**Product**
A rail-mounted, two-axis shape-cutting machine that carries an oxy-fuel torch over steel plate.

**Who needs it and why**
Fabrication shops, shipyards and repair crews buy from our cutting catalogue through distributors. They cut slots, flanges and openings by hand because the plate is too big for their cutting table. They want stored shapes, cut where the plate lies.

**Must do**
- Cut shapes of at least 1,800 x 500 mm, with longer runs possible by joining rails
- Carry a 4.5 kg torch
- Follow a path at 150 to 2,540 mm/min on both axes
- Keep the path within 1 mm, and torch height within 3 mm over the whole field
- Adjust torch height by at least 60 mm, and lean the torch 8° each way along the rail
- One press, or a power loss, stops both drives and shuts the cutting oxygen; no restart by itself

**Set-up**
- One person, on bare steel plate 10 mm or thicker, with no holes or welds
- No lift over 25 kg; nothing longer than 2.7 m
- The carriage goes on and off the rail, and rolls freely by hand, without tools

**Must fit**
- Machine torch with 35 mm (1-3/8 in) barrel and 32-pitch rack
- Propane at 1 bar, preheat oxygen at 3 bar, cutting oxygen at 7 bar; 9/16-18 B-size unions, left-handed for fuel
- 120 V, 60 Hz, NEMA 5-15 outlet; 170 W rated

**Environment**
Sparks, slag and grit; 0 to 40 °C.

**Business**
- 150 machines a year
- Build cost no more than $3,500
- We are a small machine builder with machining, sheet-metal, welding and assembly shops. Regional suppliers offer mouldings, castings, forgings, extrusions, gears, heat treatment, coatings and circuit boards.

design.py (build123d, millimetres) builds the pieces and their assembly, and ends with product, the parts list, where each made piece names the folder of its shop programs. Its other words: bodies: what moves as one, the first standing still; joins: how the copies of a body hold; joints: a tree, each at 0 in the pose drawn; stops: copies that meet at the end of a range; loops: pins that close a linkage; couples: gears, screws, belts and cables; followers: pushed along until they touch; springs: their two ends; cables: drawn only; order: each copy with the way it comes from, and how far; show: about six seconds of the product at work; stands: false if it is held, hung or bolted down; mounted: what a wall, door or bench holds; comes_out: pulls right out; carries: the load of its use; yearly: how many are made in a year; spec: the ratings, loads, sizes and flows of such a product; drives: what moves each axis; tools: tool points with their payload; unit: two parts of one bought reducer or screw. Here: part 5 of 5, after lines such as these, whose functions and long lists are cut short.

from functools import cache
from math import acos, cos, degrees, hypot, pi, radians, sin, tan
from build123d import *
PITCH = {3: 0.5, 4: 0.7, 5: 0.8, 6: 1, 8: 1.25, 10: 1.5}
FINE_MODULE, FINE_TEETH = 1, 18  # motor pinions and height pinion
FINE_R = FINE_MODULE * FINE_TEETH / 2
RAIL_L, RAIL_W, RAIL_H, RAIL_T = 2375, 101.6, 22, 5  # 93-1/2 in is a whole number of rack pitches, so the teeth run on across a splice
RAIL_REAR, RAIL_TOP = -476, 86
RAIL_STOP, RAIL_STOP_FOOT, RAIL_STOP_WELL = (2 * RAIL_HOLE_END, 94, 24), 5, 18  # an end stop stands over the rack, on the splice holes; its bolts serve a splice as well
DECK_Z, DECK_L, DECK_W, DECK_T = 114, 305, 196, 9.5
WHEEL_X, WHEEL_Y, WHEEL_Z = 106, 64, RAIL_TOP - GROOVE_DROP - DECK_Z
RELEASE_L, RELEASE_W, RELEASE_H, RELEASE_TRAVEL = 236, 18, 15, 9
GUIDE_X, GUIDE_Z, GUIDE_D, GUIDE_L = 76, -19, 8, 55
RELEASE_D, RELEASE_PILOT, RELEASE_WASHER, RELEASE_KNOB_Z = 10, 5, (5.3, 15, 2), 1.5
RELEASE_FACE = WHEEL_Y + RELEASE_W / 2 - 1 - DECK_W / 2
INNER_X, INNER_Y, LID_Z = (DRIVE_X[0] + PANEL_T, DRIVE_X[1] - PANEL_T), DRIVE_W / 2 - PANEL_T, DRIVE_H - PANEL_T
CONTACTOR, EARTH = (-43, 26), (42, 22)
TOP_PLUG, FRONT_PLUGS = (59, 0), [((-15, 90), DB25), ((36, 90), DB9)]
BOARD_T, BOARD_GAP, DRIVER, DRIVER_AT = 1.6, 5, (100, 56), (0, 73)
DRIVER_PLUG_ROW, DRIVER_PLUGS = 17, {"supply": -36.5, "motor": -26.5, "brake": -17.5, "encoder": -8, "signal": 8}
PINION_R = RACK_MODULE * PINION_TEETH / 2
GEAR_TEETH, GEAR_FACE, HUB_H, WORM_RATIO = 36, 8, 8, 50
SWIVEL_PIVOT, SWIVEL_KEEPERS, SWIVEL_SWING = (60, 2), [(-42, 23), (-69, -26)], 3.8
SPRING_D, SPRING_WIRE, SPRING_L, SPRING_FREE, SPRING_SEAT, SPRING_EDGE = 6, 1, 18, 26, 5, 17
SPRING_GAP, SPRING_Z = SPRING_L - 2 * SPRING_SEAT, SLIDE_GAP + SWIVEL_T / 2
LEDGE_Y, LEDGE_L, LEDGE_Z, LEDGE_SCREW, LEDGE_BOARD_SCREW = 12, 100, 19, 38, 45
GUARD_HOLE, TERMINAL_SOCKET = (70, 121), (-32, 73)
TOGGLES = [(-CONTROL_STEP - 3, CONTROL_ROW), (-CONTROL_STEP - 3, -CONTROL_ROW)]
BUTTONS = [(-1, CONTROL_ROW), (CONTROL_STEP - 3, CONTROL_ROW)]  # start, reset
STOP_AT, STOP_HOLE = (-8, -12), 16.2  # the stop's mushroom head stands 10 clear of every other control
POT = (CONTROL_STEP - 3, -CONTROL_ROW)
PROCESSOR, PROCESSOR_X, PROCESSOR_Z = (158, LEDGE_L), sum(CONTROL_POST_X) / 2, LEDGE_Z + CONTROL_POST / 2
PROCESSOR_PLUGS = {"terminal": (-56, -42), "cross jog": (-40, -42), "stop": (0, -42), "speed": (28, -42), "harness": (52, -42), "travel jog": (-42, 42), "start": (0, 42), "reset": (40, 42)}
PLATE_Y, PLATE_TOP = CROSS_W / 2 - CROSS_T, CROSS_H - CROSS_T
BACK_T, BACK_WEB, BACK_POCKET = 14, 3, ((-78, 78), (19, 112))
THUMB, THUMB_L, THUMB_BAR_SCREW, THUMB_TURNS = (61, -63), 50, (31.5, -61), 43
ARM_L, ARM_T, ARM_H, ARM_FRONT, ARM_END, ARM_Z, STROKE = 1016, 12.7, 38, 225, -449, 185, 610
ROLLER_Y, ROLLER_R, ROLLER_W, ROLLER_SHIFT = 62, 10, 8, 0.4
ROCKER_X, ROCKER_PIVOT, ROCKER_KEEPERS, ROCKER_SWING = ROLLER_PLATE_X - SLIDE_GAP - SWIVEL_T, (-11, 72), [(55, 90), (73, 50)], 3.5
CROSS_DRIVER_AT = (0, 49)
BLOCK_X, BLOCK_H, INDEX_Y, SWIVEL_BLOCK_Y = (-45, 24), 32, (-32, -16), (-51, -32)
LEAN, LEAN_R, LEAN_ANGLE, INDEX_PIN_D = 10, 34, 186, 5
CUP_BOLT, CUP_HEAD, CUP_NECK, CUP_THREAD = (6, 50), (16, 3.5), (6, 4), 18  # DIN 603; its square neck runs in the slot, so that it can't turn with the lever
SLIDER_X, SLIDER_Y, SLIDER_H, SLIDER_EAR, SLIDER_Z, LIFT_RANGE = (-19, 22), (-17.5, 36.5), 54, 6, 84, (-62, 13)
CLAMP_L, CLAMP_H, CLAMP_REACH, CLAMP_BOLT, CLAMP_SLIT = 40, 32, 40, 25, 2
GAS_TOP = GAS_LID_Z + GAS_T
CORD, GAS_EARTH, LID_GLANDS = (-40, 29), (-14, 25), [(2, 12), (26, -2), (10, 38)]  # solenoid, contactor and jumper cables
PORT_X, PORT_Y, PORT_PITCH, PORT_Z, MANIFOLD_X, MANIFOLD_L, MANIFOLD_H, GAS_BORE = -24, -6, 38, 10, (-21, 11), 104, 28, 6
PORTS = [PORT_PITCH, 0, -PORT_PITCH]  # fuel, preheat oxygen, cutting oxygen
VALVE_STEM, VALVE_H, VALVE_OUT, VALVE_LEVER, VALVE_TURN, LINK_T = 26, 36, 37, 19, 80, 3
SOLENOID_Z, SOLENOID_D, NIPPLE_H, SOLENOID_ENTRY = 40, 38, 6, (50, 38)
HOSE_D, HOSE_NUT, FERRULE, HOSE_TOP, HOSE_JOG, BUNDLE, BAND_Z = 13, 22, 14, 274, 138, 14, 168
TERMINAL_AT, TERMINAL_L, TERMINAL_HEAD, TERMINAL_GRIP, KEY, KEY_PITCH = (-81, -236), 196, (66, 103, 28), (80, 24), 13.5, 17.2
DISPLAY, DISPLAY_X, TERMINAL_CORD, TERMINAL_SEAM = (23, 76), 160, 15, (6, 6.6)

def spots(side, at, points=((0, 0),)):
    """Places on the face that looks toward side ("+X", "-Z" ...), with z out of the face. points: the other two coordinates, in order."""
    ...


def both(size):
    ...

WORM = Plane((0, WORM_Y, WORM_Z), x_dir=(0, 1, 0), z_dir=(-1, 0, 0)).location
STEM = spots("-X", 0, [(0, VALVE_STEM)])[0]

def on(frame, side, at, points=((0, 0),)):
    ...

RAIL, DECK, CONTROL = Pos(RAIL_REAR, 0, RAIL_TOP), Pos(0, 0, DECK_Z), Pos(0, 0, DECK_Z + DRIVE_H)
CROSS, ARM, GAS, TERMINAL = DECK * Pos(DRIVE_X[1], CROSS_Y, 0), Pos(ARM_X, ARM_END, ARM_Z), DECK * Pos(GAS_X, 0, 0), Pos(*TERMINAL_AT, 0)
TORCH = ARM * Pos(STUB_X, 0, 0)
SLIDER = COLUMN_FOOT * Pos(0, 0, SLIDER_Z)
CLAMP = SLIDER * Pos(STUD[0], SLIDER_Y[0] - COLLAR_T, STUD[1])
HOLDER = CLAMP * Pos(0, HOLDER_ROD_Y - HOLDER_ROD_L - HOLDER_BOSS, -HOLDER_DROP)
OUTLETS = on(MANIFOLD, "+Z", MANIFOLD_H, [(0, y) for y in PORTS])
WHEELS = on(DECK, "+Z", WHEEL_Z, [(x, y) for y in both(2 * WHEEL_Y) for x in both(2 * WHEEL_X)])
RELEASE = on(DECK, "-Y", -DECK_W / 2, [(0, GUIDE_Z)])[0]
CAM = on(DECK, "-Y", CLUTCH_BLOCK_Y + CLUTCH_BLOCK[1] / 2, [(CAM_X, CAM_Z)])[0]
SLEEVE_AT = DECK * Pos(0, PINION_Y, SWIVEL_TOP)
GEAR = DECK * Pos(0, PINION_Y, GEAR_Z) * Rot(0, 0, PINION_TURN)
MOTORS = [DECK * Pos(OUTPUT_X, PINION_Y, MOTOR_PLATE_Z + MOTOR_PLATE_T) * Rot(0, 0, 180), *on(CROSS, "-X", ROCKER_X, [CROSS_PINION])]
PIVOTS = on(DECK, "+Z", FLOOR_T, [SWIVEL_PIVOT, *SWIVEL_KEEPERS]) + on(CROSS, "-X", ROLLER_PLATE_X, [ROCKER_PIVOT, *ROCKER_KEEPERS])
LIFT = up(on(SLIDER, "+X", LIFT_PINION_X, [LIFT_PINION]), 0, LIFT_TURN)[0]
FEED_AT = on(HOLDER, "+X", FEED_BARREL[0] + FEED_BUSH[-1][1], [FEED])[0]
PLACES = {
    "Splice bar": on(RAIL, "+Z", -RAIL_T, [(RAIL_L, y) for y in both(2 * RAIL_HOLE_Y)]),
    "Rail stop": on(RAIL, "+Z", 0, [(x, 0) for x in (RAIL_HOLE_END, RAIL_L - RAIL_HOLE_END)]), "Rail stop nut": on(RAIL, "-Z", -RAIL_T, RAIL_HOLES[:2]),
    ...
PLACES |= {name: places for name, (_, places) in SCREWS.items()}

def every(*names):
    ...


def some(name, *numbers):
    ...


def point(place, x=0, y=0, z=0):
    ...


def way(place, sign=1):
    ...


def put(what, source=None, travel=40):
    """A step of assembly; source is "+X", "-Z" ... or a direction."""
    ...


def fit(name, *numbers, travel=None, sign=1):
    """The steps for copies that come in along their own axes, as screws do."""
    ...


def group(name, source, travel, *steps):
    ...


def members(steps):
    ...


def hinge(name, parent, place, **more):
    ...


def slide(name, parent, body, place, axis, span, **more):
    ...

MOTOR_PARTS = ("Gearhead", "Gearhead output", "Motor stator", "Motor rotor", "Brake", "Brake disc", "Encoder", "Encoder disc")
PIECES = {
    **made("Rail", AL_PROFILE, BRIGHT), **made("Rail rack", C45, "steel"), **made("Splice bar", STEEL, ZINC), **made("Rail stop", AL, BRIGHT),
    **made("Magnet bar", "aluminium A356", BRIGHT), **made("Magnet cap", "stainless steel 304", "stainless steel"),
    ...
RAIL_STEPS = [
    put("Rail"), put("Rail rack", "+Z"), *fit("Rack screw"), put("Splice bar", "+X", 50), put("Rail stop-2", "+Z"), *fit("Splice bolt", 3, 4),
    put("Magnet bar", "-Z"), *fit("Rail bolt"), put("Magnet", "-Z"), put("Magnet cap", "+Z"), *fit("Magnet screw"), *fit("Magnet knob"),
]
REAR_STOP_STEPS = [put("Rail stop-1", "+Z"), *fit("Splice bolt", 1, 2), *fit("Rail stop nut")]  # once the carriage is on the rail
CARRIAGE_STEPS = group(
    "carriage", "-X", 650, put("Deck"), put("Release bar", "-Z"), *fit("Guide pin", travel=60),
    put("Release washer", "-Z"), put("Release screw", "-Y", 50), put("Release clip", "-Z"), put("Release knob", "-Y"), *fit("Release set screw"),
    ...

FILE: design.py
DRIVE_STEPS = [
    *group("chassis", "+Z", 60, put("Drive floor"), put("Drive post", "+Z"), *fit("Post screw"), *fit("Post pin"), put("Power supply", "+Z"), *fit("Supply screw"), *fit("Slide washer", 1, 2, 3),
           *group("swivel", "+Z", 130, put("Swivel plate"), put("Pinion sleeve", "+Z"), put("Needle bearing", "-Z", 15), put(["Top bearing inner", "Top bearing outer"], "+Z", 15),
                  put("Drive pinion", "-Z", 60), put("Gear key", way(on(GEAR, "+X", 0)[0]), 10), put("Spur gear", "+Z"), *fit("Gear set screw"), put("Cam follower", "+Z"),
                  *group("travel motor", "+Z", 40, put("Motor plate"), put("Stand-off", "-Z"), *fit("Motor plate screw"), put([f"{name}-1" for name in MOTOR_PARTS], "+Z"),
                         *fit("Travel motor screw"), put("Motor pinion-1", "-Z"), *fit("Pinion set screw", 1)),
                  *fit("Swivel screw")),
           *fit("Pivot screw", 1, 2, 3, travel=100), *({"put": [name], "path": [[-5.5, 0, 0], [0, -40, 0]]} for name in ("Clutch spring-1", "Spring block-1")), *fit("Spring block screw", 1, 2),
           *group("cam", "-Y", 40, put("Clutch block"), *fit("Clutch stop pin", 1, 2), put("Clutch cam", "+Y"), *fit("Clutch stop pin", 3)), *fit("Clutch block screw"),
           *group("rear", "-X", 40, put("Rear panel"), put("Mains inlet", "-X"), *fit("Inlet screw"), put("Round socket", "-X", 20), *fit("Socket screw"), *fit("Earth stud", 1), *fit("Earth washer", 1), *fit("Earth nut", 1)), *fit("Rear screw")),
    *fit("Floor screw"),
    *group("speed board", "+Y", 40, put("Heat sink"), *fit("Gap pad", 1), *fit("Board spacer", 1, 2, 3, 4), *fit("Driver board", 1), *fit("Board washer", 1, 2, 3, 4), *fit("Board screw", 1, 2, 3, 4)), *fit("Sink screw", travel=40),
    {"group": "side", "steps": [put("Side panel"), put("Corner block-1", "+Y"), *fit("Corner screw")]}, {"put": ["@side"], "path": [[0, -24, 0], [0, 0, 120]]}, *fit("Side screw"),
    put("Friction washer", "-Y"), put("Wave washer", "-Y"), put("Clutch knob", "-Y"), *fit("Clutch set screw"),
    *group("front", "+X", 40, put("Front panel"), *fit("Signal socket", 2), *fit("Plug screw", 3, 4), put("Power socket", "-X"), *fit("Plug screw", 9, 10)),
    *group("lid", "+Z", 30, put("Drive lid"), *fit("Lid nut"), *fit("Signal socket", 1), *fit("Plug screw", 1, 2)), *fit("Lid screw"),
]
# The cross motor is plugged in while the box stands open on three sides. The arm comes after the cover; its rack slides in above the pinion, and is lowered into mesh
ARM_STEPS = [*group("arm", "-Y", 700, put("Arm"), put("Vee track", "-X"), *fit("Track screw"), put("Arm stub", "-X"), *fit("Stub screw")),
             put("Arm rack") | {"path": [[0, 0, 2.5], [0, 700, 0], [-30, 0, 0]]}, *fit("Arm rack screw")]
CROSS_STEPS = [
    *group("cross frame", "+X", 70, put("Back plate"), *fit("Signal plug", 2), *fit("Plug screw", 7, 8), put("Power plug", "+X"), *fit("Plug screw", 11, 12),
           *fit("Gap pad", 2), *fit("Board spacer", 5, 6, 7, 8), *fit("Driver board", 2), *fit("Board washer", 5, 6, 7, 8), *fit("Board screw", 5, 6, 7, 8), put("Tie bar", "+X"), put("Thumb bar", "+X"), *fit("Back tie screw")),
    *fit("Mount screw"),
    *group("cross slide", "+X", 140, put("Roller plate"), put("Arm stop", "+X"), *fit("Arm stop screw"), *fit("Roller bush", 1, 2), *fit("Roller eccentric"),
           *(put([f"Roller-{k}", f"Roller hub-{k}"], "+X", 20) for k in range(1, 5)), *fit("Roller washer", 1, 2, 3, 4), *fit("Roller screw", 1, 2, 3, 4),
           *fit("Slide washer", 4, 5, 6),
           *group("rocker", "-X", 40, put("Rocker plate"), *fit("Roller bush", 3), *fit("Roller washer", 5), *fit("Roller screw", 5),
                  put([f"{name}-2" for name in MOTOR_PARTS], "-X"), *fit("Cross motor screw"), put("Motor pinion-2", "+X"), *fit("Pinion set screw", 2)),
           *fit("Pivot screw", 4, 5, 6, travel=70), put("Clutch spring-2", "+Z", 50), put("Spring block-2", "+Z", 50), *fit("Spring block screw", 3, 4), put("Bottom cover", "-Z"), *fit("Bottom screw")),
    *fit("Front tie screw"), put("Cross cover", "+Z", 140), *fit("Cross cover screw"), *ARM_STEPS, *fit("End stop screw"), put("Front plate", "+X"), *fit("Front plate screw"),
    *group("thumb screw", "+Z", 50, put("Thumb screw"), *fit("Thumb nut", 2, sign=-1, travel=55), *fit("Thumb nut", 1, sign=-1, travel=55)),
]
CONTROL_STEPS = [
    *group("control base", "+Z", 30, put("Control channel"), *fit("Signal plug", 1), *fit("Plug screw", 5, 6)), *fit("Control screw"),
    *group("control cover", "+Z", 140, put("Control cover"), put("Face plate", "+Z"), put(some("Corner block", 2, 3), "-Z", 100), *fit("Face screw"),
           *fit("Jog toggle", sign=-1, travel=40), *fit("Toggle boot"), *(put([f"Push button-{k + 1}", cap], "+Z", 25) for k, cap in enumerate(("Start cap", "Reset cap"))), *fit("Button nut"),
           put(["Stop button", "Stop cap"], "+Z", 40), put("Stop button nut", "-Z"),
           put("Speed potentiometer", "-Z"), put("Potentiometer nut", "+Z"), put("Speed knob", "+Z"), *fit("Speed knob screw"), put("Terminal socket", "-X", 20), *fit("Terminal socket screw"), *fit("Socket nut"),
           put("Control post", "-Z", 100),
           *group("processor", "-Z", 40, put("Board ledge"), put("Processor board", "+Z"), *fit("Processor screw")), *fit("Control cover screw")),
    *fit("Guard screw"),
]
COLUMN_STEPS = group("column", "-Y", 40, put("Swivel block"), put("Column", "+Z"), *fit("Column screw", travel=45), put("Column rack", "+Y"), *fit("Column rack screw"), *fit("Height stop screw", 1))
SLIDER_STEPS = [*group("slider", "+Z", 90, put("Slider"), put("Slider stud", "-Y"), *fit("Cross pin", 1, travel=35)), *fit("Gib screw"), put("Lock lever", "-X", 15)]
HOLDER_STEPS = group(
    "holder", "-Y", 50, put("Torch holder"), *fit("Holder screw"), put("Feed pinion", "-X", 45), put("Feed bush", "-X"), *fit("Drag washer", 2), *fit("Drag spring", 2),
    *fit("Hand knob", 2), *fit("Drag screw"), *fit("Knob set screw", 2),
    put("Holder rod", "+Y"), *fit("Cross pin", 2, travel=35), put("Holder clamp", "+Z"), *fit("Neck screw"), put("Split clamp-1", "+Z"), *fit("Clamp bolt", 1), *fit("Clamp knob", 1))
TORCH_STEPS = [
    put("Index block", "-Y"), put("Index pin", "+Z"), *COLUMN_STEPS, put("Lean bolt", "+Y", CUP_BOLT[1] + 2), put("Lean lever", "-Y", 20), *SLIDER_STEPS, *fit("Height stop screw", 2),
    put("Lift pinion", "+X", 95), put("Lift bush", "+X"), *fit("Drag washer", 1), *fit("Drag spring", 1), *fit("Drag spring", 3), put("Drag nut", "+X", 15), *fit("Hand knob", 1), *fit("Knob set screw", 1), *HOLDER_STEPS,
]
GAS_STEPS = [
    put("Anchor handle", "+X"), *fit("Anchor handle screw"), put("Split clamp-2", "+X", 200), put("Split clamp-3", "+Z"),
    *group("anchor", "-X", 90, put("Anchor block"), put("Anchor rod", "+X"), *fit("Anchor stud"), put("Vee plate", "-X", 70), *fit("Wing nut", travel=70)), *fit("Clamp bolt", 2), *fit("Clamp knob", 2),
    put("Inlet plug", "-X", 20), put("Contactor plug", "-X", 15), put("Terminal plug", "-X", 15),
    *group("gas kit", "-X", 60, put("Gas base"), put("Gas pillar", "+Z"), *fit("Pillar screw", 1, 2, 3, 4), put("Solenoid relay", "+Z"), *fit("Relay screw"), put("Terminal strip", "+Z"), *fit("Strip screw"),
           *group("gas box", "+Z", 60, put("Gas box"), put("Cord gland", "-X", 20), put("Cord gland nut", "+X", 15), put("Mains cord", "-X", 45), *fit("Earth stud", 2), *fit("Earth washer", 2), *fit("Earth nut", 2)),
           *group("gas lid", "+Z", 30, put("Gas lid"), *fit("Lid gland"), *fit("Lid gland nut"), put("Manifold", "+Z"), *fit("Manifold screw")), *fit("Pillar screw", 5, 6, 7, 8),
           *fit("Inlet fitting"), *(put([f"Pipe nipple-{k}", f"Swivel nut-{k}"], "+Z", 20) for k in (1, 2, 3)), *(put([f"Ball valve-{k}", f"Valve lever-{k}"], "+Z", 20) for k in (1, 2)), put("Valve link", "-X"), *fit("Link screw"),
           *group("solenoid", "+Z", 20, put("Oxygen solenoid"), *fit("Hose adapter"), put("Solenoid gland", "+Z", 20)),
           put(["Hose nut", "Hose ferrule", "Fuel hose", "Preheat hose", "Cutting hose", "Hose band"], "+Z", 20)),
    *fit("Gas base screw"), put(["Terminal case", "Terminal keypad", "Terminal display"], "-Y"),
]
ORDER = [*RAIL_STEPS, *CARRIAGE_STEPS, *REAR_STOP_STEPS, *DRIVE_STEPS, *CROSS_STEPS, *CONTROL_STEPS, *TORCH_STEPS, *GAS_STEPS]

motor_case = lambda k: [f"{name}-{k}" for name in ("Gearhead", "Motor stator", "Brake", "Encoder")]
FEED_BODY = ["Feed pinion-1", "Hand knob-2", "Knob set screw-2", "Drag screw-1"]
BODIES = {
    "rail": members(RAIL_STEPS + REAR_STOP_STEPS),
    "carriage": [],
    "wheel bar": ["Release bar-1", "Release washer-1", *(f"{name}-{k}" for name in ("Wheel axle", "Wheel spacer", "Wheel bearing inner") for k in (1, 2))],
    "release knob": every("Release screw", "Release clip", "Release knob", "Release set screw"),
    **{f"wheel {k}": [f"{name}-{k}" for name in ("Wheel", "Wheel bearing outer", "Wheel circlip")] for k in range(1, 5)},
    "clutch": every("Clutch cam", "Clutch knob", "Clutch set screw") + ["Clutch stop pin-3"],
    "swivel": every("Swivel plate", "Motor plate", "Stand-off", "Pinion sleeve", "Needle bearing", "Top bearing outer", "Cam follower", "Swivel screw", "Motor plate screw", "Travel motor screw") + motor_case(1),
    "drive pinion": every("Drive pinion", "Gear key", "Spur gear", "Gear set screw", "Top bearing inner"),
    "rocker": every("Rocker plate", "Cross motor screw") + ["Roller bush-3", "Roller washer-5", "Roller screw-5"] + motor_case(2),
    **{f"{axis} output": [f"{name}-{k}" for name in ("Gearhead output", "Motor pinion", "Pinion set screw")] for k, axis in ((1, "travel"), (2, "cross"))},
    **{f"{axis} rotor": [f"{name}-{k}" for name in ("Motor rotor", "Brake disc", "Encoder disc")] for k, axis in ((1, "travel"), (2, "cross"))},
    "thumb screw": every("Thumb screw", "Thumb nut"),
    **{f"roller {k}": [f"Roller-{k}"] for k in range(1, 5)},
    "arm": members(ARM_STEPS) + every("End stop screw", "Index block", "Index pin"),
    "lean": members(COLUMN_STEPS) + every("Lean bolt", "Lean lever") + ["Height stop screw-2"],
    "slider": members(SLIDER_STEPS) + ["Lift bush-1", "Drag washer-1", "Drag spring-1", "Drag spring-3"],
    "height knob": ["Lift pinion-1", "Hand knob-1", "Knob set screw-1", "Drag nut-1"],
    "tilt": [c for c in members(HOLDER_STEPS) if c not in FEED_BODY],
    "torch feed": FEED_BODY,
    "fuel valve": ["Valve lever-1", "Link screw-2"], "oxygen valve": ["Valve lever-2", "Link screw-1"], "valve link": ["Valve link-1"],
}
BODIES["carriage"] = [c for c in members(ORDER) if not any(c in body for body in BODIES.values())]

# Travel: 0.1 N m x 50 x 0.55 x 2 x 0.96 on an 11.25 mm pitch radius is 469 N, and 4400 rpm gives 51 mm/s.
# Cross: 0.1 N m x 50 x 0.55 on a 9 mm pitch radius is 305 N; the controller holds both axes to 2540 mm/min on a path.
TRAVEL = (RAIL_REAR + RAIL_STOP[0] + DECK_L / 2, RAIL_REAR + RAIL_L - RAIL_STOP[0] - DECK_L / 2)
FLOWS = [{"of": gas, "bar": bar, "in": point(inlet, z=54), "out": point(OUTLETS[1], y=y, z=HOSE_TOP - 2), "bore": 4, **valve} for gas, bar, inlet, y, valve in zip(
    ("propane", "oxygen", "oxygen"), (1, 3, 7), PLACES["Inlet fitting"], (BUNDLE, 0, -BUNDLE), [{"open": {"oxygen valve": 0}, "shut": {"oxygen valve": VALVE_TURN}}] * 2 + [{}])]
SPRING_ENDS = [(point(place), point(place, z=SPRING_L)) for place in PLACES["Clutch spring"]]


def cable(d, finish, frame, leave, arrive, *points, end="carriage"):
    """A cable through points of frame. It leaves the first toward leave, and reaches the last, on the body end, toward arrive."""
    through = [["carriage", point(frame, *q)] for q in points]
    through[0].append(way(spots(leave, 0)[0]))
    through[-1] = [end, through[-1][1], way(spots(arrive, 0)[0])]
    return {"d": d, "finish": finish + " rubber", "through": through}


def shifted(step, *points):
    return [tuple(a + b for a, b in zip(q, step)) for q in points]


travel_plug = lambda name: (DRIVER_AT[0] + DRIVER_PLUGS[name], INNER_Y - BOARD_GAP - BOARD_T, DRIVER_AT[1] + DRIVER_PLUG_ROW)
cross_plug = lambda name: (BACK_WEB + BOARD_GAP + BOARD_T, CROSS_DRIVER_AT[0] + DRIVER_PLUGS[name], CROSS_DRIVER_AT[1] + DRIVER_PLUG_ROW)
panel_plug = lambda name: (PROCESSOR_X + PROCESSOR_PLUGS[name][0], LEDGE_Y + PROCESSOR_PLUGS[name][1], PROCESSOR_Z + BOARD_T)


def panel_wires(lugs, plug, *colours):
    """One wire from each lug of a switch to its pin on the processor board."""
    pins = [k - (len(colours) - 1) / 2 for k in range(len(colours))]
    return [cable(1.5, colour, CONTROL, "-Z", "-Z", *shifted((5 * k, 0, 0), lugs), *shifted((2 * k, 0, 0), panel_plug(plug))) for k, colour in zip(pins, colours)]


# Supply rails
#   120 V AC, 1.9 A at the peak: cord > fused terminal strip > jumper > inlet with main switch and 3.15 A fuse > power supply; strip > solenoid relay.
#     Earth runs to a stud on the gas box, one on the drive unit, the supply and the solenoid; each drive panel lies with masked lands on the bare posts, and the gas box's base and lid lie bare on its bare rims.
#   24 V DC, 8.4 A: power supply > each driver board (2.7 A rated, 3.6 A peak; the cross board through the 9-pin plug) and the processor board (0.3 A, through the 25-pin plug).
#   5 V DC: a regulator on each board; 50 mA for the encoder on a driver board, 200 mA for the logic and the terminal on the processor board.
# Loads and inputs
#   Travel and cross motor: bridge chip on its driver board, motor cable. Brake: MOSFET on that board, brake cable. Encoder: encoder cable, then the signal cable to the processor.
#     The bridge has its own dead time, chops at 3.6 A and reports its current; the processor ramps the duty, and cuts an axis that is overloaded or lags behind its path.
#     Its 2 W at rated current go through vias and the gap pad into the heat sink or the back plate: about 16 K/W, so 32 K.
#   Stop button: its closed contact feeds a self-holding relay on the processor board. That feeds the contactor relays and the run relay of both driver boards, which carries motor and brake current.
#     Pressed, the drives are dead, the brakes fall in and the cutting oxygen shuts. They stay so until a hand turns the latched button free, and then works the start button or a jog toggle; the processor can't pull the relay in.
#   Start and reset buttons, jog toggles, speed knob: processor inputs, by their panel wires. Terminal: RS-232 and 5 V, terminal cable, 6-pin socket.
#   Contactor socket, 4 pins: two isolated relay contacts for 30 V 1 A, on pins A-B and C-D; the second is spare.
#   Oxygen solenoid: contact A-B > contactor cable > relay in the gas box > sheathed three-core cable through a gland at each end.
#     That relay opens live and neutral, so the stop button and the main switch both leave the solenoid and its cable dead.
SOLENOID_CABLE_END = (PORT_X + SOLENOID_ENTRY[0], PORT_Y + PORTS[2], GAS_TOP + MANIFOLD_H + SOLENOID_Z + SOLENOID_ENTRY[1])
CABLES = [
    # Gas box
    cable(2.2, "black", GAS, "+X", "-Z", (-30, -38, 29), (-21, -28, 30), (-21, 14, 32), (-8, 30, 30), (4, 30, 19)),
    cable(2.2, "white", GAS, "+X", "-Z", (-30, -40, 31), (-18, -30, 35), (-17, 14, 37), (-6, 36, 33), (4, 37, 19)),
    cable(2.2, "green", GAS, "+X", "-Y", (-30, -42, 28), (-20, -46, 30), (-14, -58, 25)),
    cable(2.2, "green", GAS, "+Z", "-Z", (-14, -61, 27), (-10, -46, 41), (-10, 0, 42), (-4, 40, 40), (4, 44, 19)),
    cable(2.2, "black", GAS, "+Z", "-Z", (16, 30, 19), (16, 26, 33), (14, 14, 39), (13, 4, 36), (13, 1, 27)),
    cable(2.2, "white", GAS, "+Z", "-Z", (17, 37, 19), (20, 32, 35), (20, 16, 41), (19, 5, 37), (19, 2, 27)),
    cable(2.2, "black", GAS, "+Z", "+Z", (-4, 2, 27), (-1.5, 7, 36), (LID_GLANDS[0][0] - 1.2, LID_GLANDS[0][1] - 0.7, 46)),
    cable(2.2, "white", GAS, "+Z", "+Z", (6, 2, 27), (4.5, 7, 36), (LID_GLANDS[0][0] + 1.2, LID_GLANDS[0][1] - 0.7, 46)),
    cable(2.2, "green", GAS, "+Z", "+Z", (15, 45, 19), (6, 46, 30), (1, 34, 35), (2, 20, 37), (LID_GLANDS[0][0], LID_GLANDS[0][1] + 1.3, 46)),
    cable(6, "black", GAS, "+Z", "-Z", *shifted((*LID_GLANDS[0], 0), (0, 0, 46), (0, 0, 62), (0, 0, 82), (0, 0, 130), (0, 0, 188), (2.5, -6, 206), (8, -20, 214)),
          *shifted(SOLENOID_CABLE_END, (-8, 19, 51), (-2.5, 6, 44), (0, 0, 27), (0, 0, 10), (0, 0, -12))),
    cable(5, "black", GAS, "+Z", "+X", *shifted((*LID_GLANDS[2], 0), (0, 0, 19), (0, 0, 50), (0, 0, 70), (0, 0, 82)), (15, 37, 95), (28, 35, 100), (40, 32, 94), (48, 29, 80), (58, 27, 69), (73, 26, 66)),
    cable(5, "black", GAS, "+Z", "-Z", (73, -43, 61), (73, -41, 84), (64, -26, 104), (46, -10, 109), (31, -3, 102), *shifted((*LID_GLANDS[1], 0), (0, 0, 86), (0, 0, 74), (0, 0, 50), (0, 0, 27))),
    # Drive unit
    cable(2.2, "black", DECK, "+X", "-Z", (-74, 22, 72), (-45, 23, 64), (-22, 24, 44), (-18, 25, 24)),
    cable(2.2, "white", DECK, "+X", "-Z", (-74, 29, 66), (-47, 30, 60), (-23, 31, 42), (-18, 32, 24)),
    cable(2.2, "green", DECK, "+X", "-X", (-74, 36, 58), (-63, 39, 46), (-70, 42, 27), (-88, *EARTH)),
    cable(2.2, "green", DECK, "+Y", "-Z", (-91, 44, 22), (-84, 55, 26), (-52, 48, 40), (-26, 41, 39), (-18, 39, 24)),
    cable(4, "red", DECK, "+Z", "+Y", (-18, 48, 24), (-26, 40, 56), (-34, 36, 78), (-36, 48, 90), travel_plug("supply")),
    cable(4, "red", DECK, "+Z", "+X", (-18, 57, 24), (-14, 48, 42), (10, 38, 54), (55, 36, 80), (87, FRONT_PLUGS[1][0][0], FRONT_PLUGS[1][0][1])),

    cable(3, "red", DECK, "+Z", "+Z", (-18, 66, 24), (-13, 62, 40), (4, 56, 44), (25, 44, 46), (52, 22, 70), (TOP_PLUG[0], 16, 97)),
    cable(4, "black", DECK, "-Y", "-Y", travel_plug("motor"), (-24, 44, 89), (0, 26, 76), (36, 14, 67), (45, -7, 66.5), end="swivel"),
    cable(3, "blue", DECK, "-Y", "-Y", travel_plug("brake"), (-14, 46, 90), (14, 33, 80), (56, 14, 62), (65, -8, 66.5), end="swivel"),
    cable(3.5, "grey", DECK, "-Y", "-Y", travel_plug("encoder"), (-3, 47, 88), (22, 40, 72), (70, 18, 58), (80, -13, 66.5), end="swivel"),
    cable(4, "grey", DECK, "-Y", "+X", travel_plug("signal"), (12, 42, 93), (30, 14, 99), (54, 8, 100)),
    cable(4, "grey", DECK, "-Y", "+X", (TOP_PLUG[0], -19.2, 100), (56, -38, 99), (43, -56, 92), (32, -61, 74), (42, -62, 55), (62, -62, 56), (70, -59, 76), (68, -48, 93), (72, -33, 94), (87, -27, FRONT_PLUGS[0][0][1])),  # this loop lets the lid be lifted and laid aside
    cable(3, "grey", DECK, "-X", "-X", (54, -14, 100), (15, -36, 98), (-42, -52, 95), (-64, -54, 66), (-68, -46, 34), (-88, *CONTACTOR)),
    # Control module
    cable(4, "grey", CONTROL, "-Y", "-Z", (TOP_PLUG[0], -19.2, 9), (58, -42, 11), (57, -58, 22), (55, -63, 40), (54, -58, 54), (52, -46, 59), (51, -34, 53), (50, -30, 41), panel_plug("harness")),
    cable(3.5, "grey", CONTROL, "+X", "-Z", (-71.5, *TERMINAL_SOCKET), (-58, -32, 60), panel_plug("terminal")),
    *panel_wires((*TOGGLES[0], 85), "travel jog", "blue", "black", "white"), *panel_wires((*TOGGLES[1], 85), "cross jog", "blue", "black", "white"),
    *(wire for at, name, finish in zip(BUTTONS, ("start", "reset"), ("green", "white")) for wire in panel_wires((*at, 89), name, finish, "black")),
    *panel_wires((*STOP_AT, 77), "stop", "red", "black"),
    *panel_wires((*POT, 91), "speed", "black", "yellow", "red"),
    # Cross drive
    cable(4, "red", CROSS, "+X", "-X", (11, 40, 90), (36, 28, 100), (52, -10, 98), (46, -34, 80), (30, -36, 67), cross_plug("supply")),
    cable(4, "grey", CROSS, "+X", "-X", (11, -11, 90), (26, -10, 89), (37, -2, 78), (26, 7, 67), cross_plug("signal")),
    cable(4, "black", CROSS, "+X", "-Z", cross_plug("motor"), (21, -26, 69), (34, -25, 79), (45, -24, 82), (54, -23, 75), (57, -22, 61), end="rocker"),
    cable(3, "blue", CROSS, "+X", "-Z", cross_plug("brake"), (26, -18, 69), (38, -28, 86), (50, -48, 78), (55, -52, 60), end="rocker"),
    cable(3.5, "grey", CROSS, "+X", "-Z", cross_plug("encoder"), (26, -11, 72), (33, -28, 92), (40, -56, 86), (48, -67, 68), (51, -67, 54.5), end="rocker"),
    # Hand-held terminal
    cable(5, "black", Location(), "-X", "+X", (-139.5, -32, 295), (-185, -26, 295), (-235, -25, 291), (-274, -30, 274), (-295, -48, 255), (-302, -70, 225), (-272, -115, 164), (-227, -170, 102),
          (-192, -208, 42), (-160, -220, 14), (TERMINAL_AT[0] - 3, TERMINAL_AT[1] + TERMINAL_CORD, TERMINAL_GRIP[1] / 2)),
]

product = {
    "name": "Rail-mounted programmable shape machine with cross arm, for oxy-fuel cutting",
    "yearly": 150,
    "pieces": PIECES,
    "bodies": BODIES,
    "joins": [
        *([pin, "Deck-1", "press"] for pin in every("Guide pin", "Floor pin")), *([f"Post pin-{k}", f"Drive post-{k + 2}", "press"] for k in (1, 2)),
        ["Gap pad-1", "Heat sink-1", "glue"], ["Gap pad-2", "Back plate-1", "glue"],
        *(join for k in range(1, 5) for join in ([f"Wheel bearing outer-{k}", f"Wheel-{k}", "press"], [f"Wheel circlip-{k}", f"Wheel-{k}", "snap"])),
        ["Release clip-1", "Release screw-1", "snap"],
        ["Pinion sleeve-1", "Swivel plate-1", "press"], ["Needle bearing-1", "Pinion sleeve-1", "press"], ["Top bearing outer-1", "Pinion sleeve-1", "press"],
        ["Cam follower-1", "Swivel plate-1", "press"], ["Index pin-1", "Index block-1", "press"], ["Index pin-1", "Arm stub-1", "press"],
        ["Slider stud-1", "Slider-1", "glue"], ["Lift bush-1", "Slider-1", "press"], ["Feed bush-1", "Torch holder-1", "press"], ["Holder rod-1", "Torch holder-1", "glue"],
        ["Cross pin-1", "Slider-1", "press"], ["Cross pin-1", "Slider stud-1", "press"], ["Cross pin-2", "Torch holder-1", "press"], ["Cross pin-2", "Holder rod-1", "press"],
        *([nut, "Drive lid-1", "press"] for nut in every("Lid nut")),
        ["Clutch stop pin-1", "Clutch block-1", "press"], ["Clutch stop pin-2", "Clutch block-1", "press"], ["Clutch stop pin-3", "Clutch cam-1", "press"],
        ["Anchor rod-1", "Anchor block-1", "press"], ["Split clamp-2", "Anchor handle-1", "clamp"], ["Split clamp-3", "Anchor rod-1", "clamp"],
        ["Mains cord-1", "Cord gland-1", "clamp"],
        ["Inlet plug-1", "Mains inlet-1", "press"],  # it is pushed in by hand and held by its latch
    ],
    "joints": [
        slide("travel", "rail", "carriage", DECK, [1, 0, 0], TRAVEL),
        slide("cross", "carriage", "arm", ARM, [0, 1, 0], both(STROKE)),
        hinge("lean", "arm", on(TORCH, "+Y", INDEX_Y[0])[0], range=[-LEAN, LEAN], holds_by=["Swivel block-1", "Index block-1"]),
        slide("height", "lean", "slider", SLIDER, [0, 0, 1], LIFT_RANGE, holds_by=["Lock lever-1", "Column rack-1"]),
        # The height knob's drag is set to 640 N and brakes with 1.2 N m, the feed knob's to 320 N and 0.6 N m: the rated torch asks 0.54 and 0.27
        hinge("height knob", "slider", LIFT, holds_by=["Drag spring-3", "Drag nut-1"]),
        hinge("tilt", "slider", on(CLAMP, "+Y", -CLAMP_L / 2)[0], holds_by=["Holder clamp-1", "Slider stud-1"]),  # with its knob loose the clamp also slides off the stud
        hinge("torch feed", "tilt", FEED_AT, holds_by=["Drag spring-2", "Hand knob-2"]),  # the sleeve's two screws take up the play of the torch's barrel
        hinge("release knob", "carriage", RELEASE, range=[0, RELEASE_TRAVEL / PITCH[RELEASE_D] * 360]) | {"type": "screw", "pitch": PITCH[RELEASE_D]},
        slide("wheel release", "carriage", "wheel bar", DECK * Pos(0, -WHEEL_Y, GUIDE_Z), [0, 1, 0], (-RELEASE_TRAVEL, 0)),
        *(hinge(f"wheel {k + 1}", "wheel bar" if k < 2 else "carriage", place) for k, place in enumerate(WHEELS)),
        hinge("clutch", "carriage", CAM, range=[0, 180], holds_by=["Wave washer-1", "Clutch knob-1"]),
        hinge("swivel", "carriage", PIVOTS[0] * Pos(0, 0, SPRING_Z), range=[0, SWIVEL_SWING]),
        hinge("drive pinion", "swivel", SLEEVE_AT), hinge("travel output", "swivel", MOTORS[0]), hinge("travel rotor", "swivel", MOTORS[0] * WORM),
        {"name": "thumb screw", "type": "screw", "on": "carriage", "moves": "thumb screw", "at": point(CROSS, *THUMB, PLATE_TOP), "axis": [0, 0, 1], "pitch": PITCH[6], "range": [0, 360 * THUMB_TURNS], "comes_out": True},
        hinge("rocker", "carriage", PIVOTS[3] * Pos(0, 0, SPRING_Z), range=[0, ROCKER_SWING]),
        hinge("cross output", "rocker", MOTORS[1]), hinge("cross rotor", "rocker", MOTORS[1] * WORM),
        *(hinge(f"roller {k + 1}", "carriage", place * Pos(0, 0, ROLLER_W / 2)) for k, place in enumerate(PLACES["Roller"])),
        # One link turns the preheat and the fuel valve together; they are shut at the stop, 10 degrees short of the link's dead centre
        hinge("oxygen valve", "carriage", OUTLETS[1] * STEM, range=[0, VALVE_TURN], holds_by=["Valve lever-2", "Ball valve-2"]),
        hinge("fuel valve", "carriage", OUTLETS[0] * STEM), hinge("valve link", "oxygen valve", PLACES["Link screw"][0]),
    ],
    "loops": [{"between": ["valve link", "fuel valve"], "at": point(PLACES["Link screw"][1]), "axis": [1, 0, 0]},
              {"between": ["release knob", "wheel bar"], "at": point(RELEASE, z=RELEASE_FACE - RELEASE_W / 2), "axis": way(RELEASE)}],
    "stops": [
        *({"joint": "travel", "at": at, "between": ["Deck-1", f"Rail stop-{k + 1}"]} for k, at in enumerate(TRAVEL)),
        {"joint": "cross", "at": STROKE / 2, "between": ["End stop screw-1", "Arm stop-1"]}, {"joint": "cross", "at": -STROKE / 2, "between": ["End stop screw-2", "Arm stop-1"]},
        *({"joint": "height", "at": at, "between": ["Slider-1", f"Height stop screw-{k + 1}"]} for k, at in enumerate(LIFT_RANGE)),
        *({"joint": "lean", "at": at, "between": ["Lean bolt-1", "Index block-1"]} for at in (-LEAN, LEAN)),
        *({"joint": "oxygen valve", "at": at, "between": ["Valve lever-2", "Ball valve-2"]} for at in (0, VALVE_TURN)),
        {"joint": "wheel release", "at": 0, "between": ["Wheel-1", "Rail-1"]}, {"joint": "wheel release", "at": -RELEASE_TRAVEL, "between": ["Release washer-1", "Deck-1"]},
        *({"joint": "clutch", "at": 180 * k, "between": ["Clutch stop pin-3", f"Clutch stop pin-{k + 1}"]} for k in (0, 1)),
        {"joint": "thumb screw", "at": 0, "between": ["Thumb nut-1", "Cross cover-1"]},
    ],
    "couples": [
        {"follows": "drive pinion", "drive": "travel", "ratio": degrees(1 / PINION_R), "between": ["Drive pinion-1", "Rail rack-1"]},
        {"follows": "travel output", "drive": "drive pinion", "ratio": -GEAR_TEETH / FINE_TEETH, "between": ["Motor pinion-1", "Spur gear-1"]},
        {"follows": "cross output", "drive": "cross", "ratio": degrees(1 / FINE_R), "between": ["Motor pinion-2", "Arm rack-1"]},
        *({"follows": f"{axis} rotor", "drive": f"{axis} output", "ratio": WORM_RATIO, "between": [f"Motor rotor-{k}", f"Gearhead output-{k}"], "unit": True} for k, axis in ((1, "travel"), (2, "cross"))),
        {"follows": "height knob", "drive": "height", "ratio": degrees(1 / FINE_R), "between": ["Lift pinion-1", "Column rack-1"]},
        *({"follows": f"wheel {k}", "drive": "travel", "between": [f"Wheel-{k}", "Rail-1"], "friction": True} for k in range(1, 5)),
        *({"follows": f"roller {k}", "drive": "cross", "between": [f"Roller-{k}", f"Vee track-{(k + 1) // 2}"], "friction": True} for k in range(1, 5)),
    ],
    "followers": [{"joint": "swivel", "between": ["Cam follower-1", "Clutch cam-1"], "toward": 1}, {"joint": "rocker", "between": ["Roller bush-3", "Thumb screw-1"], "toward": 1}],
    "springs": [{"copy": f"Clutch spring-{k + 1}", "from": ["carriage", SPRING_ENDS[k][0]], "to": [body, SPRING_ENDS[k][1]]} for k, body in enumerate(("swivel", "rocker"))],
    "drives": [
        {"joint": "travel", "by": ["Motor stator-1", "Motor rotor-1"], "rated": 469, "peak": 630, "speed": 51, "brake": True},
        {"joint": "cross", "by": ["Motor stator-2", "Motor rotor-2"], "rated": 305, "peak": 410, "speed": 42.4, "brake": True},
    ],
    "tools": [{"on": "Torch holder-1", "at": point(HOLDER), "payload_kg": 4.5}],
    "cables": CABLES,
    "order": ORDER,
    "show": [
        {"move": {"height": -40}, "seconds": 0.8},
        {"move": {"travel": 450}, "seconds": 1.2}, {"move": {"cross": -250}, "seconds": 1},
        {"move": {"travel": 0, "cross": 150}, "seconds": 1.6}, {"move": {"cross": 0}, "seconds": 0.7},
        {"move": {"height": 0, "oxygen valve": VALVE_TURN}, "seconds": 0.8},
    ],
    "stands": False,
    "mounted": every("Magnet"),
    "carries": [{"on": ["Torch holder-1"], "newtons": 45}],
    "spec": {"grams": 29000, "volts": 120, "watts": 170, "flows": FLOWS},
}
